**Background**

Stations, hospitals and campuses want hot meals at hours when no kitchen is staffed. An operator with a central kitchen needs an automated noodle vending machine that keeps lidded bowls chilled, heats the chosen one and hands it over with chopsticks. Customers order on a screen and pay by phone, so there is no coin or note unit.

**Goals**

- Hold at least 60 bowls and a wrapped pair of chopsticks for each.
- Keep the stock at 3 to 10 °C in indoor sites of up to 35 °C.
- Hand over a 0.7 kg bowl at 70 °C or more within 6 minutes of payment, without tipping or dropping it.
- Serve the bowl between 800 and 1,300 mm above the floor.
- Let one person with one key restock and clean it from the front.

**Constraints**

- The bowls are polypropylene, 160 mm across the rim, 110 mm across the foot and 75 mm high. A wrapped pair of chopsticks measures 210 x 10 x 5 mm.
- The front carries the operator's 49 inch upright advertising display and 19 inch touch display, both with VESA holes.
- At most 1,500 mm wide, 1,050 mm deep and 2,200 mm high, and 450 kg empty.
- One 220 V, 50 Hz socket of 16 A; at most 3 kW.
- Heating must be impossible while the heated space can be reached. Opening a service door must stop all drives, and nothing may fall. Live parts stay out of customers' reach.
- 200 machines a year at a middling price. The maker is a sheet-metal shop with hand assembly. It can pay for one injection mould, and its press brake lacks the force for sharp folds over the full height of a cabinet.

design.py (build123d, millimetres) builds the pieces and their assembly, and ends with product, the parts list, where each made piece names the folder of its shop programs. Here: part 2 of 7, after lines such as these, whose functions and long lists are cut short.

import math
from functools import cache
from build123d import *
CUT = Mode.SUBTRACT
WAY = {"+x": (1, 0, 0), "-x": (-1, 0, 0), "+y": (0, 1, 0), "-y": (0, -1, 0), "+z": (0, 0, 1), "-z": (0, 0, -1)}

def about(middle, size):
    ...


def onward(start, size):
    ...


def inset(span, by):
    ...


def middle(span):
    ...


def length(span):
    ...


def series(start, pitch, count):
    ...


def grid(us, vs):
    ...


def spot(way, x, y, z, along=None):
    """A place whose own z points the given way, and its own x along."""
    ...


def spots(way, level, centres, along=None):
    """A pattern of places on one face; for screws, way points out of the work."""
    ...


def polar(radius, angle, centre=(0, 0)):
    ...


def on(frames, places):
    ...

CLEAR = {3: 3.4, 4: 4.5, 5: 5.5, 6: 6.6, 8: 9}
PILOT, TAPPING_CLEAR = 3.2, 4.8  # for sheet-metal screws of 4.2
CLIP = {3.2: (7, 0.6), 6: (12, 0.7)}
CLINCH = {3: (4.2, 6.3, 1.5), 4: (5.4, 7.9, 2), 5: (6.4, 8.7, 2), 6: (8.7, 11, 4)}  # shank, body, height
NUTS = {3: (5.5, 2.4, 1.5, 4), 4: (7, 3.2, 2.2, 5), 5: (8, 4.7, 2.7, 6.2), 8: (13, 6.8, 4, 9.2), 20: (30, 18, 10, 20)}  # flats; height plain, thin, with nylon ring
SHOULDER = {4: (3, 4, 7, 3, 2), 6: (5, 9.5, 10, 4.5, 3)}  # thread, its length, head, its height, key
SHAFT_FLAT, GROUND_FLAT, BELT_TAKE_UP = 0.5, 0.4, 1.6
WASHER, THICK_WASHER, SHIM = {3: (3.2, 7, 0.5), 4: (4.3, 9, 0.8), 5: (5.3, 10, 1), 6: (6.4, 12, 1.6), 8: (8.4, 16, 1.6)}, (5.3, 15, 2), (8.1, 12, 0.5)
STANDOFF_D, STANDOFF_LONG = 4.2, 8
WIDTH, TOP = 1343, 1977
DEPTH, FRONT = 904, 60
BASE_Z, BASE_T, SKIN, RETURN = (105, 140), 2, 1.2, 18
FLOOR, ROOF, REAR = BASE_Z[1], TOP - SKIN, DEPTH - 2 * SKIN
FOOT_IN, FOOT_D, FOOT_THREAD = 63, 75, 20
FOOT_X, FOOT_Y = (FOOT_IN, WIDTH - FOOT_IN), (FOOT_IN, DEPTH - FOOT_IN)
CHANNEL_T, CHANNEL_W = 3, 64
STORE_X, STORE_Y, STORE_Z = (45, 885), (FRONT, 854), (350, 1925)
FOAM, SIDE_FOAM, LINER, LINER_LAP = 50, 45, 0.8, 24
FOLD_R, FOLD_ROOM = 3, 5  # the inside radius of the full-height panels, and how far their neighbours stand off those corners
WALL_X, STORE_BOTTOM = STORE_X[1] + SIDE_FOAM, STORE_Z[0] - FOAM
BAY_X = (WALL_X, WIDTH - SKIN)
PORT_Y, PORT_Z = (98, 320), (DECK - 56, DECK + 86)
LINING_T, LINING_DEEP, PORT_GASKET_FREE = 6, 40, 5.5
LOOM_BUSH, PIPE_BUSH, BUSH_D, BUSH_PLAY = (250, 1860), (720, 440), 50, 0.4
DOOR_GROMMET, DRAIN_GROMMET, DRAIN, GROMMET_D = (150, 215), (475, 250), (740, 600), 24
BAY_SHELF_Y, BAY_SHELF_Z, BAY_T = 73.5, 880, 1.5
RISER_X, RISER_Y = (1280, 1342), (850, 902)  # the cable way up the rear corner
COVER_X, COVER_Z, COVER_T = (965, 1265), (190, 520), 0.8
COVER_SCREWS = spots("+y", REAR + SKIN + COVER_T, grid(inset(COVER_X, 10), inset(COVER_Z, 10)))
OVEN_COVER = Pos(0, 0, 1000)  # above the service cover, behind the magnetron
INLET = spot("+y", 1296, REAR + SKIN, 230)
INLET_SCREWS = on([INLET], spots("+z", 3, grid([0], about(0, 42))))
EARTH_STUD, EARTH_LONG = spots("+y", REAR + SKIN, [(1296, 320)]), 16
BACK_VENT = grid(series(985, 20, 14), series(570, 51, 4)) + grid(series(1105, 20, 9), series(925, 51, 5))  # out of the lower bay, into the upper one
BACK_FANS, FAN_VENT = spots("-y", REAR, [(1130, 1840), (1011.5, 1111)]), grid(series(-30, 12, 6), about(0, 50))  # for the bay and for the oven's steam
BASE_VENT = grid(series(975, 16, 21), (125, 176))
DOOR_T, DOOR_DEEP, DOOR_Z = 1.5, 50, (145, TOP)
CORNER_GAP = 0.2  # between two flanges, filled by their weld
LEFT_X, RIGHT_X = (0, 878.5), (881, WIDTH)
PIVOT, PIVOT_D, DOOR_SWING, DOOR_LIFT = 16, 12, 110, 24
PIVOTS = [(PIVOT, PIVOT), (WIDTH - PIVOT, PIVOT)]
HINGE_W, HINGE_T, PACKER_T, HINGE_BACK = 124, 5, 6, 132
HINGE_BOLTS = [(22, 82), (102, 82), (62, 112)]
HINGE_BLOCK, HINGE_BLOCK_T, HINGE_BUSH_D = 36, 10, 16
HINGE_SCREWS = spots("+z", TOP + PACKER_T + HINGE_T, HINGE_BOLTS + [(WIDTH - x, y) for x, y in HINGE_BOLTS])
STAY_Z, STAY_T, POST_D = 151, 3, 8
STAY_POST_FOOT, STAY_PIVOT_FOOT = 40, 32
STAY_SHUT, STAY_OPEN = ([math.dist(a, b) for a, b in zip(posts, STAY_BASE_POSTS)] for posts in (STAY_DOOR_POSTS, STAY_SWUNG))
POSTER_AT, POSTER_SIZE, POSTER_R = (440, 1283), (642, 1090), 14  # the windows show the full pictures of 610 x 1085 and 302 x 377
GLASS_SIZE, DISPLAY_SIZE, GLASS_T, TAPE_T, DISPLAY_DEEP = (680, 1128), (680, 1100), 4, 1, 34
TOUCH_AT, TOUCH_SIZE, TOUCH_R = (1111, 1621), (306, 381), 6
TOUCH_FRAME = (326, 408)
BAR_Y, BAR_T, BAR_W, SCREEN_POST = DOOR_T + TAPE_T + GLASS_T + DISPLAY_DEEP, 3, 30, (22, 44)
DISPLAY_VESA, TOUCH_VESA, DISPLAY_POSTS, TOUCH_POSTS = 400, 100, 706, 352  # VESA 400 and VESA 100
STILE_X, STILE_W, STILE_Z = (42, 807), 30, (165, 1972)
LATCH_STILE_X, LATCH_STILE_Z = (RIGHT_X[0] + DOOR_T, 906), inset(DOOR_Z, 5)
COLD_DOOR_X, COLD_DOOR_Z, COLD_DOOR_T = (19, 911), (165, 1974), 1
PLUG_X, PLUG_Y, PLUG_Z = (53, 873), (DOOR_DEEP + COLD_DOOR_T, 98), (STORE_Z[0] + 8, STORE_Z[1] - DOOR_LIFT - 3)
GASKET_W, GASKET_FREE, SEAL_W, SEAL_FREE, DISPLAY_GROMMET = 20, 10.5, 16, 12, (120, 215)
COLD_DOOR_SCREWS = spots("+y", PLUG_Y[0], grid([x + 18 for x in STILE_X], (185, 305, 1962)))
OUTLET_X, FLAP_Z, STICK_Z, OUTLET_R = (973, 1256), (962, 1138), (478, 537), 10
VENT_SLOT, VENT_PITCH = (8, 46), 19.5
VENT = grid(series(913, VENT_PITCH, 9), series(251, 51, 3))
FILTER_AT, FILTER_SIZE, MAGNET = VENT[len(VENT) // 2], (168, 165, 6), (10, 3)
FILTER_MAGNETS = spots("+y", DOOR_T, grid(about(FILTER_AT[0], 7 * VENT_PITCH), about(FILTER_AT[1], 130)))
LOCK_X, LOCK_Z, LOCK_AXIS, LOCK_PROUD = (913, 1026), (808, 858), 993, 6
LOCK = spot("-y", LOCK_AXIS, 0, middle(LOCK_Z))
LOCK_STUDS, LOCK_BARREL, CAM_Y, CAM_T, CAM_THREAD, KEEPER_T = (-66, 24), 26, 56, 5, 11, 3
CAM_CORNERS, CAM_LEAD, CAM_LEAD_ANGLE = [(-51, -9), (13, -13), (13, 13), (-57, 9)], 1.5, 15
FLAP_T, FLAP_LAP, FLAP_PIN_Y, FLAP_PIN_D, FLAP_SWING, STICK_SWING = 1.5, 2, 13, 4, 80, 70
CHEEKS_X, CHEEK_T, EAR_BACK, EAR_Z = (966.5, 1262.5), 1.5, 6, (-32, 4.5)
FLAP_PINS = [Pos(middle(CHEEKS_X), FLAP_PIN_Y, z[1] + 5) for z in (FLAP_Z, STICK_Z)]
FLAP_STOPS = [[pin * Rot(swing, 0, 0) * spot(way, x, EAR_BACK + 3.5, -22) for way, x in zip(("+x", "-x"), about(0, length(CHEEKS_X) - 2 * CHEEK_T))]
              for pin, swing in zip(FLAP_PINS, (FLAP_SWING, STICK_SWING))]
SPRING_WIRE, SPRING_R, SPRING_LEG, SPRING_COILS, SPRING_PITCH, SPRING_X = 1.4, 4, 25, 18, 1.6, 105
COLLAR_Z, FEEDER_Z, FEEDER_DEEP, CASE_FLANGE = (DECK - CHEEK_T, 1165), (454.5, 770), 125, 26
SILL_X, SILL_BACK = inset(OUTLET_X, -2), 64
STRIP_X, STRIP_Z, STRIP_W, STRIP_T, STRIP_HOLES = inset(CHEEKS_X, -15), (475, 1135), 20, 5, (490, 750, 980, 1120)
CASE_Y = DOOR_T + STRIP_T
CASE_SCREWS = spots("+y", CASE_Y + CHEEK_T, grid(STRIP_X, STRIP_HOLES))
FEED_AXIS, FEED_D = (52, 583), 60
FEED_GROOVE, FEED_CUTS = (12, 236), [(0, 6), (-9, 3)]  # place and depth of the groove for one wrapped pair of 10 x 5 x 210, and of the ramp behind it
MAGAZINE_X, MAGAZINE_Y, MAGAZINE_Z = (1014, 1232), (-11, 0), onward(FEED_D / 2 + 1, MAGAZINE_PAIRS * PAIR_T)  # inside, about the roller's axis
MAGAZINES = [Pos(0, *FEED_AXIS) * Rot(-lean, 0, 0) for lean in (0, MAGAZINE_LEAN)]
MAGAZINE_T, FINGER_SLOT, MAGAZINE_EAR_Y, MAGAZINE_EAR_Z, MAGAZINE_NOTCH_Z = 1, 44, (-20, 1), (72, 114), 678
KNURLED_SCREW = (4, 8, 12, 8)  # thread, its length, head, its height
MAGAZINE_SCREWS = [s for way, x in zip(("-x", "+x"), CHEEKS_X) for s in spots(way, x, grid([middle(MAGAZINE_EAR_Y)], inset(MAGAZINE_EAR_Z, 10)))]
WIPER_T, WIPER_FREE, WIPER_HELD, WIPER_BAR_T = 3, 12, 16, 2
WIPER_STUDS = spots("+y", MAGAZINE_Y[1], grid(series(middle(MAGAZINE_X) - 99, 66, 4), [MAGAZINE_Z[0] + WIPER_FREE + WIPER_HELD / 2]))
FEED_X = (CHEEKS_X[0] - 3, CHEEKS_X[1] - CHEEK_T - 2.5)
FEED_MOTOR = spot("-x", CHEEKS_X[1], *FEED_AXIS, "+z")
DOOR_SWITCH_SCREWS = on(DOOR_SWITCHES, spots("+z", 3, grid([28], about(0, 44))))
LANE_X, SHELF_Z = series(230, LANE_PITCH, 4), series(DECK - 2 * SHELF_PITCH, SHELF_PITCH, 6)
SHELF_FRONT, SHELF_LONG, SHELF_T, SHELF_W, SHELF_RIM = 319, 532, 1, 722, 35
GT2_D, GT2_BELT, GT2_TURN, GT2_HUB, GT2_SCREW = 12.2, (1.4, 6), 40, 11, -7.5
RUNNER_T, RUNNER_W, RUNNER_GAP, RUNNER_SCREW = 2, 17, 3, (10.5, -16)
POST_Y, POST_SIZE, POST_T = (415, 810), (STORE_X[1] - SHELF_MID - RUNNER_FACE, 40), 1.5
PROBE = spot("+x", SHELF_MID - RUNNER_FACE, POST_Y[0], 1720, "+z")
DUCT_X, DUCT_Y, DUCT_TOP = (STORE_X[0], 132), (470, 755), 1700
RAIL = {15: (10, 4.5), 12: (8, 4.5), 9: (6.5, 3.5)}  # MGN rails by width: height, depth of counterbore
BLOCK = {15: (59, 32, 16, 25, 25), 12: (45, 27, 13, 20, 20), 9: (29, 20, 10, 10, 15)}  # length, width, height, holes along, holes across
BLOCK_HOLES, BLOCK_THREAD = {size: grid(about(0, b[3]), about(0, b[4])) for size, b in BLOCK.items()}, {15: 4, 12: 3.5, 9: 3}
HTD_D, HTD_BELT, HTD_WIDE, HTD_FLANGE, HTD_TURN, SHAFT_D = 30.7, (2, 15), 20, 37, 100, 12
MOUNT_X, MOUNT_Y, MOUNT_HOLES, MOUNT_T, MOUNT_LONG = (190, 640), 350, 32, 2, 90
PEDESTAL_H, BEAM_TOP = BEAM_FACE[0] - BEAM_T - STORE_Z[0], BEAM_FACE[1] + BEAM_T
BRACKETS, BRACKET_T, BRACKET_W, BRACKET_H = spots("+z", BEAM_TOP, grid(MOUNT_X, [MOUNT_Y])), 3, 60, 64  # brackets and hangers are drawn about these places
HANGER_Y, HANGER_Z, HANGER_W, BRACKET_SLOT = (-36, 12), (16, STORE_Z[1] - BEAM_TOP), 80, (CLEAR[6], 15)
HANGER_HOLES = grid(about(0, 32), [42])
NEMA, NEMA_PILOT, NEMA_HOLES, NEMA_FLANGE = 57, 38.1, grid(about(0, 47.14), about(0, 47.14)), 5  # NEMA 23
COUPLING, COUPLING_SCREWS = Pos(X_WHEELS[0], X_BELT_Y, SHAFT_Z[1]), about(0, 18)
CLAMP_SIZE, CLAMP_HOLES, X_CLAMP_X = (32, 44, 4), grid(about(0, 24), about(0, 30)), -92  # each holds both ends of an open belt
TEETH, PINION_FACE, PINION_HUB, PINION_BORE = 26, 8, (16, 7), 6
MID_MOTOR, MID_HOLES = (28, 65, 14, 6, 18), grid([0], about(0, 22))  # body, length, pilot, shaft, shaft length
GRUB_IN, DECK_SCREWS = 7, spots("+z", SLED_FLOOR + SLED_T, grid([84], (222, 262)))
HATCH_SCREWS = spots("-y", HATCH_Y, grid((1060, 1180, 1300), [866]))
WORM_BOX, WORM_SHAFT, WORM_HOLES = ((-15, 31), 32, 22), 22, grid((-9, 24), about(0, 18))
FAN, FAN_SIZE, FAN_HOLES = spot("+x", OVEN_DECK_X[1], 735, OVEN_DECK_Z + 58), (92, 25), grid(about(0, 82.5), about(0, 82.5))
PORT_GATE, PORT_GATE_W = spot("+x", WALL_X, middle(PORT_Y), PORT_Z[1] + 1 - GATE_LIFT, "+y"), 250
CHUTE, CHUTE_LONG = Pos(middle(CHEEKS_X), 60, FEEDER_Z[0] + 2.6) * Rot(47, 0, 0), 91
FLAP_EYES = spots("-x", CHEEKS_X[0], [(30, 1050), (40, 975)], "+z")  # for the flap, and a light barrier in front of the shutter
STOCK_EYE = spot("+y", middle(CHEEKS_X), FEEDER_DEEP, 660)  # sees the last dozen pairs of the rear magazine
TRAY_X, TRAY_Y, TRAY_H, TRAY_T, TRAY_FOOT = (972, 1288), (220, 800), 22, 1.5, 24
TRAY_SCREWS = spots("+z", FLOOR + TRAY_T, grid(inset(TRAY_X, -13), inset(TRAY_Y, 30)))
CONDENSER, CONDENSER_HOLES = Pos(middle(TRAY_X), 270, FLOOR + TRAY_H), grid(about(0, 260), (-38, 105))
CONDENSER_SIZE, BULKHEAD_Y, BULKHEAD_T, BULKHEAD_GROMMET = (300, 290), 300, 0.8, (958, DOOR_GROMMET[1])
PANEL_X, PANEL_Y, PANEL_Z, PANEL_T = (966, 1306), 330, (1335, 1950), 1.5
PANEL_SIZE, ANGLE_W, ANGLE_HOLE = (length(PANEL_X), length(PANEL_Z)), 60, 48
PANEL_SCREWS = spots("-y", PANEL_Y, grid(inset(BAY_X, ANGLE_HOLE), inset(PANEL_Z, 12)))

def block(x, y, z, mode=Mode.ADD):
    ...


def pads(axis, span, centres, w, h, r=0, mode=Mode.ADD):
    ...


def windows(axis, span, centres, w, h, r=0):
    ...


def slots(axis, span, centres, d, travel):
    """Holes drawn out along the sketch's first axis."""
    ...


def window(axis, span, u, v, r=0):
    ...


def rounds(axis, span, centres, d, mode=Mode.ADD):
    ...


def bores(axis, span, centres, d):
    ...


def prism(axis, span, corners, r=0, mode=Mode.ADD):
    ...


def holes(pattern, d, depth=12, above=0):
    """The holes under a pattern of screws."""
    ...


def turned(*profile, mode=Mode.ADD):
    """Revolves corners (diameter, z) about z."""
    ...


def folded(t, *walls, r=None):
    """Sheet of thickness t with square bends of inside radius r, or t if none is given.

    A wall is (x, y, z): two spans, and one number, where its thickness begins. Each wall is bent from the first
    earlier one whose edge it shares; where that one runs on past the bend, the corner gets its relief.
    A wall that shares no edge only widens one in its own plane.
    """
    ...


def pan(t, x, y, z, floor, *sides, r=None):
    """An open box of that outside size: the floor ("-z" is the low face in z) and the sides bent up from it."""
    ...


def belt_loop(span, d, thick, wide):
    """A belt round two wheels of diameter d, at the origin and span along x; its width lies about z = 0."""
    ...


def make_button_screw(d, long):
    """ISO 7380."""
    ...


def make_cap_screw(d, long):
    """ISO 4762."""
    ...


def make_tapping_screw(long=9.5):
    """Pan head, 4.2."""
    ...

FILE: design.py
@cache
def make_set_screw(d, long):
    """ISO 4026."""
    with BuildPart() as p:
        turned((0, -long), (0.78 * d, -long), (d, 0.12 * d - long), (d, 0), (0, 0))
    return p.part


@cache
def make_nut(d, thin=False):
    """ISO 4032, or ISO 4035 if thin."""
    flats, high, low, _ = NUTS[d]
    with BuildPart() as p:
        with BuildSketch():
            RegularPolygon(flats / 2, 6, major_radius=False)
            Circle(d / 2, mode=CUT)
        extrude(amount=low if thin else high)
    return p.part


@cache
def make_nylon_nut(d):
    """ISO 10511."""
    flats, high, _, top = NUTS[d]
    with BuildPart() as p:
        add(make_nut(d))
        turned((d, high), (0.94 * flats, high), (0.8 * flats, top), (d, top))
    return p.part


@cache
def make_ring(bore, outside, high):
    """A washer, or one ring of a ball bearing."""
    with BuildPart() as p:
        turned((bore, 0), (outside, 0), (outside, high), (bore, high))
    return p.part


def make_magnet(d, high):
    with BuildPart() as p:
        rounds("z", (0, high), [(0, 0)], d)
    return p.part


@cache
def make_e_clip(groove):
    """DIN 6799."""
    outside, thick = CLIP[groove]
    with BuildPart() as p:
        rounds("z", (0, thick), [(0, 0)], outside)
        bores("z", (0, thick), [(0, 0)], groove)
        prism("z", (0, thick), [(0, -0.42 * groove), (outside, -0.42 * groove), (outside, 0.42 * groove), (0, 0.42 * groove)], mode=CUT)
    return p.part


@cache
def make_clinch_nut(d):
    shank, body, high = CLINCH[d]
    with BuildPart() as p:
        turned((d, -0.9), (shank, -0.9), (shank, 0), (body, 0), (body, high), (d, high))
    return p.part


@cache
def make_stud(d, long):
    """Self-clinching, flush with the far face of its sheet."""
    with BuildPart() as p:
        turned((0, 0), (d, 0), (d, long - 0.12 * d), (0.78 * d, long), (0, long))
    return p.part


@cache
def make_shoulder_screw(d, long):
    thread, reach, head, high, key = SHOULDER[d]
    with BuildPart() as p:
        turned((0, -reach), (0.8 * thread, -reach), (thread, 0.1 * thread - reach), (thread, 0), (d, 0), (d, long), (head, long), (head, long + high), (0, long + high))
        with BuildSketch(Plane.XY.offset(long + high)):
            RegularPolygon(key / 2, 6, major_radius=False)
        extrude(amount=-2, mode=CUT)
    return p.part


def standard(name):
    """A fastener by its name in the catalogue."""
    kind, size = name.split()
    d, *long = (float(n) if "." in n else int(n) for n in size.lstrip("M").split("x"))
    return {"ISO7380": make_button_screw, "ISO4762": make_cap_screw, "ISO4026": make_set_screw, "ISO4032": make_nut, "ISO4035": lambda d: make_nut(d, True),
            "ISO10511": make_nylon_nut, "TAPPING": lambda d, long: make_tapping_screw(long), "DIN6799": make_e_clip, "CLINCH": make_clinch_nut, "MAGNET": make_magnet,
            "STANDOFF": lambda d, long: make_ring(d, STANDOFF_D, long), "ISO7089": lambda d: make_ring(*WASHER[d]), "STUD": make_stud}[kind](d, *long)


# ================================================================ cabinet
def make_base():
    with BuildPart() as p:
        pan(BASE_T, (0, WIDTH), (0, DEPTH), BASE_Z, "+z", "-x", "+x", "-y", "+y")
        bores("z", (FLOOR - BASE_T, FLOOR), PIVOTS, PIVOT_D + 0.4)
        windows("z", (FLOOR - BASE_T, FLOOR), BASE_VENT, *VENT_SLOT, 3)  # more air for the condenser
        holes(TRAY_SCREWS, PILOT)
    return p.part


def make_foot_channel():
    with BuildPart() as p:
        pan(CHANNEL_T, about(0, CHANNEL_W), inset((0, DEPTH), 2 * BASE_T + 0.5), (BASE_Z[0], FLOOR - BASE_T), "-z", "-x", "+x")
        bores("z", BASE_Z, grid([0], FOOT_Y), FOOT_THREAD + 1)
    return p.part


def make_foot():
    with BuildPart() as p:
        turned((0, 0), (FOOT_D - 8, 0), (FOOT_D - 4, 5), (FOOT_D, 6), (FOOT_D, 14), (FOOT_D - 6, 18), (30, 23), (FOOT_THREAD, 24),
               (FOOT_THREAD, FLOOR - 8), (FOOT_THREAD - 3, FLOOR - 6), (0, FLOOR - 6))
        with BuildSketch(Plane.XY.offset(22)):
            RegularPolygon(15, 6, major_radius=False)
        extrude(amount=14)
    return p.part


def make_side():
    with BuildPart() as p:
        pan(SKIN, (0, RETURN), (FRONT, DEPTH), (FLOOR, ROOF), "-x", "-y", "+y", "-z", "+z", r=FOLD_R)
    return p.part


def make_back():
    y = (REAR, REAR + SKIN)
    with BuildPart() as p:
        folded(SKIN, (inset((0, WIDTH), FOLD_ROOM), REAR, (FLOOR, ROOF - 2 * SKIN)), (inset((0, WALL_X), RETURN + 1), onward(y[1], -RETURN), FLOOR))
        holes(EARTH_STUD, CLEAR[5])
        holes(on(BACK_FANS, spots("+z", 0, FAN_HOLES)), CLEAR[4])
        for up in (0, OVEN_COVER.position.Z):
            window("y", y, inset(COVER_X, 22), inset(onward(COVER_Z[0] + up, length(COVER_Z)), 22), 8)
        windows("y", y, BACK_VENT + [(fan.position.X + x, fan.position.Z + z) for fan in BACK_FANS for x, z in FAN_VENT], *VENT_SLOT, 3)
        windows("y", y, [(INLET.position.X, INLET.position.Z)], 25, 32, 2)
        holes(on([Pos(), OVEN_COVER], COVER_SCREWS), PILOT)
        holes(INLET_SCREWS, PILOT)
    return p.part


def make_oven_cover():
    with BuildPart() as p:
        pads("y", onward(REAR + SKIN, COVER_T), [(middle(COVER_X), middle(COVER_Z))], length(COVER_X), length(COVER_Z), 5)
        holes(COVER_SCREWS, TAPPING_CLEAR)
    return p.part


def make_service_cover():
    with BuildPart() as p:
        add(make_oven_cover())
        windows("y", onward(REAR + SKIN, COVER_T), grid(series(middle(COVER_X) - 110, 20, 12), series(middle(COVER_Z) - 104, 52, 5)), *VENT_SLOT, 3)
    return p.part


def make_roof():
    x, z = inset((0, WIDTH), RETURN + 1), (TOP - RETURN, TOP)
    with BuildPart() as p:
        folded(SKIN, ((0, WIDTH), (FRONT, DEPTH), ROOF), (x, FRONT, z), (x, DEPTH - SKIN, z))
        holes(HINGE_SCREWS, CLEAR[8], PACKER_T + HINGE_T + SKIN)
    return p.part


def make_partition():
    face, y, z, x = WALL_X - SKIN, (FRONT, REAR), (FLOOR, ROOF), (WALL_X - SKIN, WALL_X + RETURN)
    with BuildPart() as p:
        folded(SKIN, (face, y, z), ((WALL_X - RETURN, WALL_X), FRONT, (FLOOR + FOLD_ROOM, TOP - RETURN - 1)), (x, REAR - SKIN, inset(z, FOLD_ROOM)),
               (x, inset(y, FOLD_ROOM), FLOOR), (x, inset(y, FOLD_ROOM), ROOF - SKIN), r=FOLD_R)
        window("x", x, (FRONT - 1, FRONT + FOLD_ROOM), (TOP - RETURN - 1, TOP))
        window("x", x, inset(PORT_Y, -LINING_T - 0.5), inset(PORT_Z, -LINING_T - 0.5), 1)
        bores("x", x, [LOOM_BUSH, PIPE_BUSH], BUSH_D + BUSH_PLAY)
        bores("x", x, [DOOR_GROMMET, DRAIN_GROMMET], GROMMET_D)
        holes(guide_screws(PORT_GATE, PORT_GATE_W) + DOOR_SWITCH_SCREWS, PILOT)
    return p.part


def make_store_floor():
    x, y, z = (SKIN, WALL_X - SKIN), (FRONT, REAR), (STORE_BOTTOM - RETURN, STORE_BOTTOM)
    lip = (RETURN + 1, WALL_X - RETURN - 1)
    with BuildPart() as p:
        folded(SKIN, (x, y, STORE_BOTTOM - SKIN), (lip, FRONT, onward(STORE_BOTTOM - SKIN, RETURN)),
               (x[0], inset(y, FOLD_ROOM), z), (x[1] - SKIN, inset(y, FOLD_ROOM), z), (inset(x, FOLD_ROOM), REAR - SKIN, z))
        for ends in ((0, lip[0]), (lip[1], WALL_X)):
            window("z", z, ends, (FRONT - 1, FRONT + FOLD_ROOM))
        bores("z", z, [DRAIN], GROMMET_D + BUSH_PLAY)
    return p.part


def make_bay_shelf():
    z = (BAY_SHELF_Z - 28, BAY_SHELF_Z)
    with BuildPart() as p:
        folded(BAY_T, (BAY_X, (BAY_SHELF_Y, REAR - FOLD_ROOM), BAY_SHELF_Z - BAY_T), (inset(BAY_X, 3), BAY_SHELF_Y, z),
               (BAY_X[0], (BAY_SHELF_Y + 3, REAR - FOLD_ROOM), z), (BAY_X[1] - BAY_T, (BAY_SHELF_Y + 3, RISER_Y[0]), z))
        window("z", z, RISER_X, RISER_Y)
        holes(HATCH_SCREWS, PILOT)
    return p.part


def make_bulkhead():
    """Parts the lower bay round the condenser, so that it draws only fresh air."""
    t, (wide, high) = BULKHEAD_T, CONDENSER_SIZE
    y, z, rim = onward(BULKHEAD_Y, RETURN), (FLOOR + 2, BAY_SHELF_Z - BAY_T), (FLOOR + TRAY_H + 10, BAY_SHELF_Z - 30)
    with BuildPart() as p:
        folded(t, (BAY_X, BULKHEAD_Y, z), (BAY_X[0], y, rim), (BAY_X[1] - t, y, rim))
        for x in (onward(BAY_X[0], 3), onward(BAY_X[1], -3)):
            window("y", y, x, (rim[1], z[1]))
            window("y", y, x, onward(FLOOR, FOLD_ROOM))
        window("y", y, about(CONDENSER.position.X, wide + 3), (FLOOR, CONDENSER.position.Z + high + 1.5))
        window("y", y, inset(TRAY_X, -TRAY_T), (FLOOR, CONDENSER.position.Z + 3))
        bores("y", y, [BULKHEAD_GROMMET], GROMMET_D)
        window("y", y, inset(TRAY_X, -TRAY_FOOT), (FLOOR, FLOOR + 7))
    return p.part


def make_panel_angle():
    with BuildPart() as p:
        pan(PANEL_T, (0, ANGLE_W), (0, 25), about(0, PANEL_SIZE[1]), "-y", "-x")
        bores("y", (0, PANEL_T), grid([ANGLE_HOLE], [s.position.Z - middle(PANEL_Z) for s in PANEL_SCREWS[:2]]), PILOT)
    return p.part


def make_keeper():
    with BuildPart() as p:
        pan(KEEPER_T, (WALL_X, WALL_X + 26), (CAM_Y - KEEPER_T, CAM_Y + 32), about(middle(LOCK_Z) - 7, 40), "-x", "-y")
    return p.part


def liner_side(face, out):
    z = inset(STORE_Z, -LINER_LAP)
    folded(LINER, (min(face, face + out * LINER), (FRONT, STORE_Y[1] + 16), z), (onward(face, out * LINER_LAP), FRONT, z))


def make_left_liner():
    with BuildPart() as p:
        liner_side(STORE_X[0], -1)
    return p.part


def make_right_liner():
    x = onward(STORE_X[1], LINER)
    with BuildPart() as p:
        liner_side(STORE_X[1], 1)
        window("x", x, PORT_Y, PORT_Z, 1)
        bores("x", x, [LOOM_BUSH, PIPE_BUSH], BUSH_D + BUSH_PLAY)
    return p.part


def make_back_liner():
    with BuildPart() as p:
        pan(LINER, STORE_X, onward(STORE_Y[1], 16), inset(STORE_Z, -LINER_LAP), "-y", "-x", "+x")
    return p.part


def make_floor_liner():
    z = onward(STORE_Z[0], -LINER_LAP)
    with BuildPart() as p:
        pan(LINER, STORE_X, STORE_Y, z, "+z", "-x", "+x", "-y", "+y")
        bores("z", z, [DRAIN], GROMMET_D + BUSH_PLAY)
    return p.part


def make_roof_liner():
    with BuildPart() as p:
        pan(LINER, STORE_X, STORE_Y, onward(STORE_Z[1], LINER_LAP), "-z", "-x", "+x", "-y", "+y")
    return p.part


def lining_strip(long):
    """Four plastic strips line the port, so that no metal leads heat through the wall."""
    with BuildPart() as p:
        pads("z", (0, LINING_DEEP), [(0, 0)], long, LINING_T)
    return p.part


def make_port_lining():
    return lining_strip(length(PORT_Y) + 2 * LINING_T)


def make_port_jamb():
    return lining_strip(length(PORT_Z))


def make_port_gasket():
    """On the end of the lining. Drawn at its free height: the port door slides down over its round crest, and squeezes it by a sixth."""
    z, wide, high = (0, PORT_GASKET_FREE), length(PORT_Y), length(PORT_Z)
    with BuildPart() as p:
        pads("z", z, [(0, 0)], wide + 2 * LINING_T, high + 2 * LINING_T, 3)
        windows("z", z, [(0, 0)], wide, high)
        fillet(p.edges().group_by(Axis.Z)[-1], 2.5)
    return p.part


def make_insulation():
    """Polyurethane, poured between shell and liner."""
    y, lap, wall = (FRONT + 2 * SKIN, REAR), inset(STORE_Z, -LINER_LAP), (STORE_X[1], WALL_X)
    with BuildPart() as p:
        block((SKIN, WALL_X - SKIN), y, (STORE_BOTTOM, ROOF - 2 * SKIN))
        fillet(p.edges() - p.edges().group_by(Axis.Z)[0], FOLD_R)
        block(inset(STORE_X, -LINER), (FRONT, STORE_Y[1] + LINER), inset(STORE_Z, -LINER), CUT)
        for x in (about(STORE_X[0] + LINER / 2, 3 * LINER), about(STORE_X[1] - LINER / 2, 3 * LINER)):
            block(x, (FRONT, STORE_Y[1] + 16), lap, CUT)
        block(STORE_X, (STORE_Y[1] - 2 * LINER, STORE_Y[1] + LINER), lap, CUT)
        window("x", wall, inset(PORT_Y, -LINING_T), inset(PORT_Z, -LINING_T))
        bores("x", wall, [LOOM_BUSH, PIPE_BUSH], BUSH_D)
        bores("z", (STORE_BOTTOM, STORE_Z[0]), [DRAIN], GROMMET_D)
        holes(guide_screws(PORT_GATE, PORT_GATE_W) + DOOR_SWITCH_SCREWS[2:], 5, 18)
    return p.part


def make_wall_bush(d, wall):
    """A sleeve through a wall, with its rim on z = 0."""
    with BuildPart() as p:
        turned((d - 5, -wall - 2), (d, -wall - 2), (d, 0), (d + 10, 0), (d + 8, 3), (d - 5, 3))
    return p.part


def make_post():
    deep, wide = POST_SIZE
    with BuildPart() as p:
        pan(POST_T, (0, deep), about(0, wide), STORE_Z, "-x", "-y", "+y", r=FOLD_R)
        windows("x", (0, POST_T), grid([0], [z + up for z in SHELF_Z for up in (65, 105, 145)]), 8, 20, 3)
        bores("x", (0, POST_T), [(0, PROBE.position.Z)], CLINCH[3][0])
    return p.part


def make_runner():
    """About the face of the posts and the middle of the shelf's underside."""
    y = about(0, SHELF_LONG - 2 * SHELF_T)
    tab, drop = (2 * RUNNER_T + 0.5, RUNNER_W), (-26, 0)
    with BuildPart() as p:
        folded(RUNNER_T, ((0, RUNNER_W), y, -RUNNER_T), (0, inset(y, 5), (-RUNNER_T, 22)), (tab, y[0], drop), (tab, y[1] - RUNNER_T, drop))
        bores("y", y, [(RUNNER_SCREW[0], RUNNER_SCREW[1] + SHELF_T)], CLINCH[4][0])
    return p.part


def make_air_duct():
    z, face = (STORE_Z[0], DUCT_TOP), DUCT_X[1] - LINER
    x = (face - 1, DUCT_X[1])
    with BuildPart() as p:
        folded(LINER, (face, DUCT_Y, z), (DUCT_X, DUCT_Y[0], (z[0], z[1] - 2)), (DUCT_X, DUCT_Y[1] - LINER, (z[0], z[1] - 2)), (DUCT_X, inset(DUCT_Y, 2), DUCT_TOP - LINER))
        window("x", x, inset(DUCT_Y, 22), (STORE_Z[0] + 35, STORE_Z[0] + 168), 8)
        windows("x", x, grid(series(middle(DUCT_Y) - 100, 40, 6), [z + 85 for z in SHELF_Z]), 14, 60, 6)
    return p.part


def make_pedestal():
    with BuildPart() as p:
        pan(MOUNT_T, about(0, 44), about(0, MOUNT_LONG), (-PEDESTAL_H, 0), "+z", "-x", "+x")
        bores("z", (-MOUNT_T, 0), grid([0], about(0, MOUNT_HOLES)), CLINCH[5][0])
    return p.part


def make_hanger():
    """It ends short of the upper beam, which hangs on its front by a slotted bracket."""
    with BuildPart() as p:
        pan(MOUNT_T, about(0, HANGER_W), HANGER_Y, HANGER_Z, "-y", "-x", "+x", "+z")
        bores("y", HANGER_Y, HANGER_HOLES, CLINCH[6][0])
    return p.part


def make_beam_bracket():
    """Its slots take up the height of the foamed store; the screws are tightened once the column runs freely."""
    y = (HANGER_Y[0] - BRACKET_T, MOUNT_HOLES / 2 + 12)
    with BuildPart() as p:
        pan(BRACKET_T, about(0, BRACKET_W), y, (0, BRACKET_H), "-z", "-y")
        bores("z", (0, BRACKET_T), grid([0], about(0, MOUNT_HOLES)), CLINCH[5][0])
        windows("y", y, HANGER_HOLES, *BRACKET_SLOT, 3.2)
    return p.part


# ================================================================ doors
def door_skin(x, pivot):
    """A pan whose sides run out to the corners, which are welded and ground."""
    t, straight = DOOR_T, (FOLD_R + 2 * DOOR_T, DOOR_DEEP)
    pan(t, x, (0, DOOR_DEEP), DOOR_Z, "-y", "-x", "+x", "-z", "+z", r=FOLD_R)
    for side in (onward(x[0], t), onward(x[1], -t)):
        block(side, straight, inset(DOOR_Z, t + CORNER_GAP))
    for z in (onward(DOOR_Z[0], t), onward(DOOR_Z[1], -t)):
        block(inset(x, CORNER_GAP), straight, z)
        bores("z", z, [pivot], HINGE_BUSH_D + 0.5)


def make_left_door():
    with BuildPart() as p:
        door_skin(LEFT_X, PIVOTS[0])
        windows("y", (0, DOOR_T), [POSTER_AT], *POSTER_SIZE, POSTER_R)
    return p.part


def make_right_door():
    y = (0, DOOR_T)
    with BuildPart() as p:
        door_skin(RIGHT_X, PIVOTS[1])
        windows("y", y, [TOUCH_AT], *TOUCH_SIZE, TOUCH_R)
        window("y", y, OUTLET_X, FLAP_Z, OUTLET_R)
        window("y", y, OUTLET_X, STICK_Z, OUTLET_R)
        windows("y", y, VENT, *VENT_SLOT, 1.5)
        holes([LOCK], LOCK_BARREL + 0.4, DOOR_T)
        holes(on([LOCK], [Pos(x, 0, 0) for x in LOCK_STUDS]), CLEAR[5], DOOR_T)
    return p.part


def make_vent_filter():
    """Keeps dust off the condenser, and pulls off to be washed."""
    wide, high, thick = FILTER_SIZE
    with BuildPart() as p:
        pads("y", onward(DOOR_T, thick), [FILTER_AT], wide, high, 4)
        holes(FILTER_MAGNETS, MAGNET[0] + 0.1, 0, thick)
    return p.part


def make_stile():
    with BuildPart() as p:
        pan(DOOR_T, (0, STILE_W), (DOOR_T, DOOR_DEEP), STILE_Z, "-x", "-y", "+y", r=FOLD_R)
        holes(on([Pos(-STILE_X[0], 0, 0)], COLD_DOOR_SCREWS[:3]), PILOT)
    return p.part


def make_latch_stile():
    """Closes the latch edge of the right door to a box, so that its corners can't be bent out."""
    with BuildPart() as p:
        pan(DOOR_T, LATCH_STILE_X, (DOOR_T, DOOR_DEEP), LATCH_STILE_Z, "+x", "-y", "+y", r=FOLD_R)
        block(onward(LATCH_STILE_X[0], FOLD_R), (0, FOLD_ROOM), LATCH_STILE_Z, CUT)
    return p.part


def make_hinge_block():
    """About the pivot."""
    near, front, far = 2 * DOOR_T + 0.5 - PIVOT, FOLD_R + DOOR_T - PIVOT, HINGE_BLOCK - PIVOT
    with BuildPart() as p:
        prism("z", about(0, HINGE_BLOCK_T), [(near, front), (far, front), (far, far + 8), (near, far + 8)], 2)
        bores("z", about(0, HINGE_BLOCK_T), [(0, 0)], HINGE_BUSH_D)
    return p.part


def make_hinge_bush():
    bore, seat, long, rim = PIVOT_D + 0.06, HINGE_BUSH_D + 0.04, DOOR_T + HINGE_BLOCK_T, DOOR_Z[0] - FLOOR
    with BuildPart() as p:
        turned((bore, -long), (seat - 1, -long), (seat, 0.8 - long), (seat, 0), (22, 0), (22, rim - 0.5), (21, rim), (bore + 1, rim), (bore, rim - 0.5))
    return p.part


def make_hinge_pin():
    with BuildPart() as p:
        turned((0, -27), (PIVOT_D - 2, -27), (PIVOT_D, -25.5), (PIVOT_D, 0), (18, 0), (18, 3), (16, 4), (0, 4))
    return p.part


def make_top_hinge():
    z = onward(TOP + PACKER_T, HINGE_T)
    with BuildPart() as p:
        prism("z", z, [(2, 2), (44, 2), (HINGE_W, FRONT), (HINGE_W, HINGE_BACK), (2, HINGE_BACK)], 8)
        bores("z", z, PIVOTS[:1], PIVOT_D + 0.1)
        bores("z", z, HINGE_BOLTS, CLEAR[6])
    return p.part


def make_hinge_packer():
    z = about(0, PACKER_T)
    with BuildPart() as p:
        prism("z", z, [(6, FRONT + 6), (HINGE_W - 6, FRONT + 6), (HINGE_W - 6, HINGE_BACK - 4), (6, HINGE_BACK - 4)], 5)
        bores("z", z, HINGE_BOLTS, 6)
    return p.part


def make_bottom_hinge():
    """About the pivot, welded under the base."""
    z = about(0, HINGE_T)
    with BuildPart() as p:
        pads("z", z, [(0, 29)], 23, 81, 3)
        bores("z", z, [(0, 0)], PIVOT_D + 0.1)
    return p.part


def clip_post(d, foot):
    """A post with a journal for the stay and the groove of an E-clip."""
    top = foot + STAY_T + 0.3
    with BuildPart() as p:
        turned((0, 0), (d, 0), (d, foot - 0.5), (d - 1, foot), (POST_D, foot), (POST_D, top), (6, top), (6, top + 0.9), (POST_D, top + 0.9), (POST_D, top + 2.2),
               (POST_D - 1, top + 2.7), (0, top + 2.7))
    return p.part


def make_stay_post():
    return clip_post(STAY_POST_FOOT, STAY_Z - FLOOR)


def make_stay_pivot():
    return clip_post(STAY_PIVOT_FOOT, STAY_Z - DOOR_Z[0] - DOOR_T)


def stay(k):
    """The end of its slot stops the door."""
    z, slot, run = (0, STAY_T), POST_D + 0.3, (STAY_SHUT[k] - 4, STAY_OPEN[k] - 0.25)
    with BuildPart() as p:
        pads("z", z, [(STAY_OPEN[k] / 2, 0)], STAY_OPEN[k] + 28, 22, 10)
        bores("z", z, [(0, 0)], slot)
        slots("z", z, [(middle(run), 0)], slot, length(run))
    return p.part


def make_long_stay():
    return stay(0)


def make_stay():
    return stay(1)


def make_cold_door():
    y = (DOOR_DEEP, PLUG_Y[0])
    with BuildPart() as p:
        pads("y", y, [(middle(COLD_DOOR_X), middle(COLD_DOOR_Z))], length(COLD_DOOR_X), length(COLD_DOOR_Z), 4)
        holes(COLD_DOOR_SCREWS, TAPPING_CLEAR)
        bores("y", y, [DISPLAY_GROMMET], GROMMET_D)
        bores("y", y, grid(about(middle(PLUG_X), 400), [PLUG_Z[0] + 80]), 25)  # for pouring the foam
    return p.part


def make_door_liner():
    with BuildPart() as p:
        pan(LINER, PLUG_X, PLUG_Y, PLUG_Z, "+y", "-x", "+x", "-z", "+z")
    return p.part


def make_door_insulation():
    with BuildPart() as p:
        block(inset(PLUG_X, 2 * LINER), (PLUG_Y[0], PLUG_Y[1] - LINER), inset(PLUG_Z, 2 * LINER))
    return p.part


def make_door_gasket():
    """Drawn at its free height; the shut door squeezes it by a seventh."""
    y, x, z = onward(PLUG_Y[0], GASKET_FREE), inset(STORE_X, -4), inset(STORE_Z, -4)
    with BuildPart() as p:
        pads("y", y, [(middle(x), middle(z))], length(x) + 2 * GASKET_W, length(z) + 2 * GASKET_W, 6)
        window("y", y, x, z)
    return p.part


def make_door_seal(long):
    """Keeps dust out of the service bay. Drawn at its free height: the shut door squeezes its crest by a sixth, and swings out along its slope."""
    with BuildPart() as p:
        prism("z", (0, long), [(0, 0), (-SEAL_W, 0), (-SEAL_W, -4), (-2, -SEAL_FREE), (0, -SEAL_FREE)])
    return p.part


def screen_tape(frame, opening):
    with BuildPart() as p:
        pads("z", (0, TAPE_T), [(0, 0)], *frame, 3)
        windows("z", (0, TAPE_T), [(0, 0)], opening[0] + 6, opening[1] + 6, 6)
    return p.part


def make_glass_tape():
    return screen_tape(GLASS_SIZE, POSTER_SIZE)


def make_touch_tape():
    return screen_tape(TOUCH_FRAME, TOUCH_SIZE)


def make_glass():
    with BuildPart() as p:
        pads("z", (0, GLASS_T), [(0, 0)], *GLASS_SIZE, 4)
    return p.part


def make_screen(size, deep, vesa, thread):
    """An open-frame monitor, face down on z = 0."""
    with BuildPart() as p:
        pads("z", (0, deep - 14), [(0, 0)], *size, 3)
        pads("z", (deep - 14, deep), [(0, 0)], size[0] - 90, vesa + 120, 8)
        bores("z", (deep - 10, deep), grid(about(0, vesa), about(0, vesa)), thread)
    return p.part


def make_screen_post():
    """About its screw, on the door's skin."""
    wide, long = SCREEN_POST
    with BuildPart() as p:
        pan(DOOR_T, onward(-10, wide), about(0, long), (0, BAR_Y - DOOR_T), "-x", "-z", "+z")
        holes([Pos(0, 0, BAR_Y - DOOR_T)], PILOT)
    return p.part


def screen_bar(posts, vesa, thread):
    with BuildPart() as p:
        pads("z", (0, BAR_T), [(0, 0)], posts + 18, BAR_W, 4)
        bores("z", (0, BAR_T), grid(about(0, posts), [0]), TAPPING_CLEAR)
        bores("z", (0, BAR_T), grid(about(0, vesa), [0]), CLEAR[thread])
    return p.part


def make_display_bar():
    return screen_bar(DISPLAY_POSTS, DISPLAY_VESA, 6)


def make_touch_bar():
    return screen_bar(TOUCH_POSTS, TOUCH_VESA, 4)


def make_lock_housing():
    """About the key cylinder, with z out of the door."""
    x, high = (LOCK_X[0] - LOCK_AXIS, LOCK_X[1] - LOCK_AXIS), length(LOCK_Z)
    with BuildPart() as p:
        with BuildSketch() as face, Locations((middle(x), 0)):
            Circle(length(x) / 2)
            Rectangle(length(x), high, mode=Mode.INTERSECT)
            fillet(face.vertices().filter_by(lambda v: abs(v.Y) > 1), 5)
        extrude(amount=LOCK_PROUD)
        fillet(p.edges().group_by(Axis.Z)[-1], 3)
        rounds("z", (-45, 0), [(0, 0)], LOCK_BARREL)
        rounds("z", (-12, 0), grid(LOCK_STUDS, [0]), 5)
        bores("z", (-45, LOCK_PROUD), [(0, 0)], 14.1)
    return p.part

def make_lock_handle():
    top, cam = LOCK_PROUD + 6, onward(-CAM_Y, -CAM_T)
    with BuildPart() as p:
        pads("z", (LOCK_PROUD + 0.2, top), [(-27, 0)], 88, 26, 12)
        rounds("z", (LOCK_PROUD + 0.2, top), [(0, 0)], 34)
        chamfer(p.edges().group_by(Axis.Z)[-1], 1.2)
        rounds("z", (top, top + 2), [(0, 0)], 19)
        rounds("z", (top, top + 1), [(-56, 0)], 12)
        windows("z", (top - 3, top + 2), [(0, 0)], 2.4, 9)
        rounds("z", (cam[1], top - 4), [(0, 0)], 14)
        pads("z", (cam[0] + 0.2, cam[1]), [(0, 0)], 8, 8)
        rounds("z", (cam[0] - CAM_THREAD, cam[1]), [(0, 0)], 8)
    return p.part


def lock_cam_blank():
    z = (0, CAM_T)
    with BuildPart() as p:
        prism("z", z, CAM_CORNERS, 4)
        windows("z", z, [(0, 0)], 8.2, 8.2)
    return p.part


def make_lock_cam():
    """The bevel of its leading edge draws the doors onto their seals."""
    start, end = (Vector(*corner, CAM_T - CAM_LEAD) for corner in CAM_CORNERS[2:])
    with BuildPart() as p:
        add(lock_cam_blank())
        with BuildSketch(Plane(start, Vector(WAY["+z"]).cross(end - start), end - start)):
            Polygon(polar(-2, CAM_LEAD_ANGLE), polar(10, CAM_LEAD_ANGLE), (-2, CAM_T), align=None)
        extrude(amount=(end - start).length + 5, both=True, mode=CUT)
    return p.part


def flap_plate(opening):
    """About its pin; it is spot welded to its carrier."""
    high = length(opening) + 5 + FLAP_LAP
    with BuildPart() as p:
        pads("y", onward(DOOR_T - FLAP_PIN_Y, FLAP_T), [(0, -high / 2)], length(OUTLET_X) + 2 * FLAP_LAP, high, 4)
    return p.part


def make_push_flap():
    return flap_plate(FLAP_Z)


def make_stick_flap():
    return flap_plate(STICK_Z)


def make_flap_carrier():
    x = about(0, length(CHEEKS_X) - 2 * CHEEK_T - 1)
    with BuildPart() as p:
        pan(CHEEK_T, x, (DOOR_T + FLAP_T - FLAP_PIN_Y, EAR_BACK), EAR_Z, "-y", "-x", "+x")
        bores("x", x, [(0, 0)], FLAP_PIN_D + 0.25)
    return p.part


def make_flap_pin():
    half = length(CHEEKS_X) / 2 + 0.1
    end = [(FLAP_PIN_D, half), (3.2, half), (3.2, half + 0.7), (FLAP_PIN_D, half + 0.7), (FLAP_PIN_D, half + 2.2), (FLAP_PIN_D - 0.8, half + 2.6), (0, half + 2.6)]
    with BuildPart() as p:
        turned(*[(d, -z) for d, z in reversed(end)], *end)
    return p.part


def spring_legs():
    """For the leg on the carrier and the leg on the door: the angle at which it leaves the coil, and the way it points, about the pin."""
    legs = []
    for wall, side in ((DOOR_T + FLAP_T + CHEEK_T, -1), (DOOR_T, 1)):
        reach = FLAP_PIN_Y - wall - SPRING_WIRE / 2
        lean = math.degrees(math.asin(reach / math.hypot(SPRING_LEG, SPRING_R)) - math.atan2(SPRING_R, SPRING_LEG))
        legs.append((180 + side * lean, side * (90 + lean)))
    return legs


def make_flap_spring():
    long = SPRING_COILS * SPRING_PITCH
    with BuildPart() as p:
        turned(*[(2 * SPRING_R + i * SPRING_WIRE, z) for i, z in ((-1, -SPRING_WIRE / 2), (1, -SPRING_WIRE / 2), (1, long + SPRING_WIRE / 2), (-1, long + SPRING_WIRE / 2))])
        for (leaves, points), z in zip(spring_legs(), (long, 0)):
            with BuildSketch(Plane((*polar(SPRING_R, leaves), z), z_dir=(*polar(1, points), 0))):
                Circle(SPRING_WIRE / 2 - 0.01)
            extrude(amount=SPRING_LEG)
    return p.part


def cheek_holes(pin, stops):
    bores("x", CHEEKS_X, [(pin.position.Y, pin.position.Z)], FLAP_PIN_D + 0.2)
    holes(stops, CLEAR[4])
    holes(CASE_SCREWS, CLEAR[4], CHEEK_T)


def make_tapped_strip():
    y = (DOOR_T, CASE_Y)
    with BuildPart() as p:
        pads("y", y, [(0, middle(STRIP_Z))], STRIP_W, length(STRIP_Z), 2)
        bores("y", y, grid([0], STRIP_HOLES), 4)
    return p.part


def make_flap_collar():
    y, t = (CASE_Y, DOOR_DEEP), CHEEK_T
    z = (COLLAR_Z[0] + 17, FLAP_Z[1] - 4)
    with BuildPart() as p:
        folded(t, (CHEEKS_X, y, COLLAR_Z[0]), (CHEEKS_X[0], y, COLLAR_Z), (CHEEKS_X[1] - t, y, COLLAR_Z),
               (onward(CHEEKS_X[0] + t, -CASE_FLANGE), CASE_Y, z), (onward(CHEEKS_X[1] - t, CASE_FLANGE), CASE_Y, z))
        block(inset(CHEEKS_X, 3 * t), (DOOR_T, CASE_Y), onward(COLLAR_Z[0], t))
        block(SILL_X, (DOOR_DEEP, SILL_BACK), onward(COLLAR_Z[0], t))  # up to the shutter; what drips here falls into the drip pan
        cheek_holes(FLAP_PINS[0], FLAP_STOPS[0])
        sensor_holes(FLAP_EYES, 7)
    return p.part


def make_feeder_case():
    y, t = (CASE_Y, FEEDER_DEEP), CHEEK_T
    z = (FEEDER_Z[0] + 2 * t, FEEDER_Z[1])
    with BuildPart() as p:
        folded(t, (CHEEKS_X, FEEDER_DEEP - t, FEEDER_Z), (CHEEKS_X[0], y, z), (CHEEKS_X[1] - t, y, z), (inset(CHEEKS_X, 2 * t), (DOOR_T, FEEDER_DEEP), FEEDER_Z[0]),
               (onward(CHEEKS_X[0] + t, -CASE_FLANGE), CASE_Y, z), (onward(CHEEKS_X[1] - t, CASE_FLANGE), CASE_Y, z))
        cheek_holes(FLAP_PINS[1], FLAP_STOPS[1])
        worm_holes(FEED_MOTOR, t)
        bores("x", onward(CHEEKS_X[0], t), [FEED_AXIS], FEED_D + 0.4)
        window("y", onward(FEEDER_DEEP, -t), inset(MAGAZINE_X, -6), (MAGAZINE_NOTCH_Z, FEEDER_Z[1] + 10), 4)  # the rear magazine leans out here
        holes(on(MAGAZINES, MAGAZINE_SCREWS), CLEAR[4], t)
        sensor_holes([STOCK_EYE], 7)
    return p.part


def make_magazine():
    """Filled from the top. The pairs lie flat in it in a single file, so they can't arch or crowd into the groove.

    The groove passes under the front magazine first, and so takes from the rear one once that is empty.
    """
    t = MAGAZINE_T
    with BuildPart() as p:
        pan(t, inset(MAGAZINE_X, -t), (MAGAZINE_Y[0] - t, MAGAZINE_Y[1]), MAGAZINE_Z, "-y", "-x", "+x")
    return p.part


def make_magazine_back():
    """Its ears are screwed to the cheeks of the case, so it comes out to be cleaned. A finger in its slot lets a fresh stack down."""
    t, x, face, foot = MAGAZINE_T, inset(CHEEKS_X, CHEEK_T), MAGAZINE_Y[1], MAGAZINE_Z[0] + WIPER_FREE
    with BuildPart() as p:
        folded(t, (x, face, MAGAZINE_EAR_Z), (x[0], MAGAZINE_EAR_Y, MAGAZINE_EAR_Z), (x[1] - t, MAGAZINE_EAR_Y, MAGAZINE_EAR_Z),
               (inset(MAGAZINE_X, -t), face, (foot, MAGAZINE_Z[1])))
        window("y", onward(face, t), about(middle(MAGAZINE_X), FINGER_SLOT), (foot + 30, MAGAZINE_Z[1] + 20), 12)
        holes(WIPER_STUDS, 3, 0, t)
        holes(MAGAZINE_SCREWS, CLINCH[4][0])
    return p.part


def make_magazine_screw():
    """Knurled, so that it turns by hand."""
    d, long, head, high = KNURLED_SCREW
    with BuildPart() as p:
        turned((0, -long), (0.78 * d, -long), (d, 0.12 * d - long), (d, 0), (head, 0), (head, high - 0.5), (head - 1, high), (0, high))
        bores("z", (0, high), [polar(head / 2, a) for a in series(0, 20, 18)], 1)
    return p.part


def make_magazine_lid():
    t, out = MAGAZINE_T, -2 * MAGAZINE_T - 1
    with BuildPart() as p:
        pan(t, inset(MAGAZINE_X, out), inset(MAGAZINE_Y, out), onward(MAGAZINE_Z[1] + t, -7), "+z", "-x", "+x", "-y", "+y")
    return p.part


def wiper_strip(front, thick, foot):
    y = onward(MAGAZINE_Y[1] + MAGAZINE_T + front, thick)
    with BuildPart() as p:
        block(inset(MAGAZINE_X, -4), y, (foot, MAGAZINE_Z[0] + WIPER_FREE + WIPER_HELD))
        holes(WIPER_STUDS, CLEAR[3], 0, 10)
    return p.part


def make_wiper():
    """Holds the second pair back, and gives way to a thick one."""
    return wiper_strip(0, WIPER_T, MAGAZINE_Z[0])


def make_wiper_bar():
    return wiper_strip(WIPER_T, WIPER_BAR_T, MAGAZINE_Z[0] + WIPER_FREE)


def make_stick_chute():
    with BuildPart() as p:
        block(about(0, length(CHEEKS_X) - 2 * CHEEK_T), (0, CHUTE_LONG), (-CHEEK_T, 0))
    return p.part


def make_feed_roller():
    """Along z from the motor's end; its groove takes one wrapped pair, and its far end runs in the case. A second pair that dips in rides out over the ramp."""
    long = length(FEED_X)
    with BuildPart() as p:
        rounds("z", (0, long), [(0, 0)], FEED_D)
        for side, deep in FEED_CUTS:
            windows("x", onward(FEED_D / 2, -deep), [(side, FEED_X[1] - middle(MAGAZINE_X))], *FEED_GROOVE, 5.9)
        blind(spot("-z", 0, 0, 0), PINION_BORE, 20)
        holes([spot("-y", 0, -FEED_D / 2, GRUB_IN)], 4, FEED_D / 2)
    return p.part


def make_door_switch():
    """Its plunger is drawn pressed half in by the shut door, and ends at x = 0."""
    with BuildPart() as p:
        pads("z", (0, 3), [(28, 0)], 28, 56, 3)
        pads("z", (0, 48), [(28, 0)], 28, 26, 3)
        rounds("x", (0, 14), [(0, 41)], 7)
        bores("z", (0, 3), grid([28], about(0, 44)), TAPPING_CLEAR)
    return p.part


# ================================================================ bought drives and guides
def blind(place, d, depth):
    """A drilled hole with its point."""
    with Locations(place):
        Cylinder(d / 2, depth, align=(Align.CENTER, Align.CENTER, Align.MAX), mode=CUT)
    with Locations(place * Pos(0, 0, -depth) * Rot(180, 0, 0)):
        Cone(d / 2, 0, 0.3 * d, align=(Align.CENTER, Align.CENTER, Align.MIN), mode=CUT)


def make_gear_motor(size, tapped):
    """A round gear motor with its encoder; its face is z = 0."""
    d, long, pilot, shaft, _ = size
    with BuildPart() as p:
        turned((0, -long), (d - 5, -long), (d - 5, 8 - long), (d - 0.8, 8 - long), (d - 0.8, -24), (d, -24), (d, 0), (pilot, 0), (pilot, 1.5),
               (shaft + 0.06, 1.5), (shaft + 0.06, -12), (0, -12))
        bores("z", (-6, 0), tapped, 3)
    return p.part


def make_motor_shaft(d, long):
    with BuildPart() as p:
        turned((0, -11.9), (d, -11.9), (d, long - 0.5), (d - 1, long), (0, long))
        block(about(0, d), (d / 2 - SHAFT_FLAT, d), (3, long), CUT)
    return p.part


def make_worm_motor():
    x, wide, deep = WORM_BOX
    with BuildPart() as p:
        pads("z", (-deep, 0), [(middle(x), 0)], length(x), wide, 3)
        rounds("x", (x[1], x[1] + 32), [(0, -deep / 2 - 2)], 24)
        rounds("x", (x[1] + 32, x[1] + 42), [(0, -deep / 2 - 2)], 20)
        bores("z", (-12, 0), [(0, 0)], PINION_BORE + 0.06)
        bores("z", (-6, 0), WORM_HOLES, 3)
    return p.part


def worm_holes(motor, wall):
    holes([motor], 8, 0, wall)
    holes(on([motor], spots("+z", wall, WORM_HOLES)), CLEAR[3], wall)


def motor_holes(motor, wall):
    holes([motor], MID_MOTOR[2] + 0.2, 0, wall)
    holes(on([motor], spots("+z", wall, MID_HOLES)), CLEAR[3], wall)


def make_stepper(shaft, *stages):
    """NEMA 23 face; stages are the lengths of gearbox, motor, brake and encoder, each with its width."""
    with BuildPart() as p:
        pads("z", (-NEMA_FLANGE, 0), [(0, 0)], NEMA, NEMA, 4)
        z = -NEMA_FLANGE
        for long, wide in stages:
            pads("z", (z - long, z), [(0, 0)], wide, wide, 3)
            z -= long
        windows("z", (z, -NEMA_FLANGE), [(1.13 * x, 1.13 * y) for x, y in NEMA_HOLES], 17, 17, 5)
        rounds("z", (0, 1.6), [(0, 0)], NEMA_PILOT)
        bores("z", (-NEMA_FLANGE, 0), NEMA_HOLES, 5.2)
        bores("z", (-12, 1.6), [(0, 0)], shaft + 0.06)
    return p.part


def make_rail(size, long, drilled):
    """Along x from the origin."""
    high, sunk = RAIL[size]
    with BuildPart() as p:
        block((0, long), about(0, size), (0, high))
        windows("x", (0, long), grid(about(0, size), [0.7 * high]), 2, 2)
        bores("z", (0, high), grid(drilled, [0]), 3.5)
        bores("z", (high - sunk, high), grid(drilled, [0]), 6)
    return p.part


def rail_screws(rails, size, drilled):
    return on(rails, spots("+z", RAIL[size][0] - RAIL[size][1], grid(drilled, [0])))


def make_rail_block(size):
    long, wide, top, *_ = BLOCK[size]
    high = RAIL[size][0]
    with BuildPart() as p:
        block(about(0, long - 10), about(0, wide), (top / 4, top))
        block(about(0, long), about(0, wide - 1), (top / 4, top - 0.5))
        window("x", about(0, long), about(0, size + 0.06), (0, high + 0.03))
        pads("x", about(0, long), grid(about(0, size), [0.7 * high]), 1.94, 1.94)
        bores("z", onward(top, -BLOCK_THREAD[size]), BLOCK_HOLES[size], 3)
    return p.part


def block_screws(blocks, size, wall):
    return on(blocks, spots("+z", BLOCK[size][2] + wall, BLOCK_HOLES[size]))


def make_belt(span, d, section):
    with BuildPart() as p:
        belt_loop(span, d, *section)
    return p.part


def make_gt2_pulley(bore):
    """20 teeth; the belt runs about z = 0, and the hub's set screw bears on the flat of the shaft."""
    with BuildPart() as p:
        turned((bore, -11), (GT2_HUB, -11), (GT2_HUB, -4.5), (16, -4.5), (16, -3.5), (GT2_D, -3.5), (GT2_D, 3.5), (16, 3.5), (16, 4.5), (bore, 4.5))
        holes([spot("+y", 0, GT2_HUB / 2, GT2_SCREW)], 3, GT2_HUB / 2)
    return p.part


def make_htd_pulley():
    """20 teeth of 5 mm pitch; the belt runs about z = 0."""
    half = HTD_WIDE / 2
    with BuildPart() as p:
        turned((SHAFT_D, -half), (HTD_FLANGE, -half), (HTD_FLANGE, 1.5 - half), (HTD_D, 1.5 - half), (HTD_D, half - 1.5), (HTD_FLANGE, half - 1.5), (HTD_FLANGE, half), (SHAFT_D, half))
        bores("z", about(0, HTD_WIDE - 3), [polar(HTD_D / 2 - 0.6, a) for a in series(0, 18, 20)], 3.1)
        holes([spot("+y", 0, HTD_D / 2, 0)], 5, HTD_D / 2)
    return p.part


def make_coupling():
    with BuildPart() as p:
        turned((SHAFT_D, -15), (25, -15), (25, -3), (23, -3), (23, 3), (25, 3), (25, 15), (8, 15), (8, 0), (SHAFT_D, 0))
        holes(spots("+y", 12.5, grid([0], COUPLING_SCREWS)), 4, 12.5)
    return p.part


def make_belt_clamp():
    long, wide, thick = CLAMP_SIZE
    with BuildPart() as p:
        block(about(0, long), about(0, wide), (-thick, 0))
        windows("x", about(0, long), grid(series(-17.5, 5, 8), [0]), 3, 3)
        for side in (-1, 1):
            block(onward(side * long / 2, -side * 8), about(0, wide), (-thick, HTD_BELT[0]))
        bores("z", (-thick, HTD_BELT[0]), CLAMP_HOLES, 4)
    return p.part
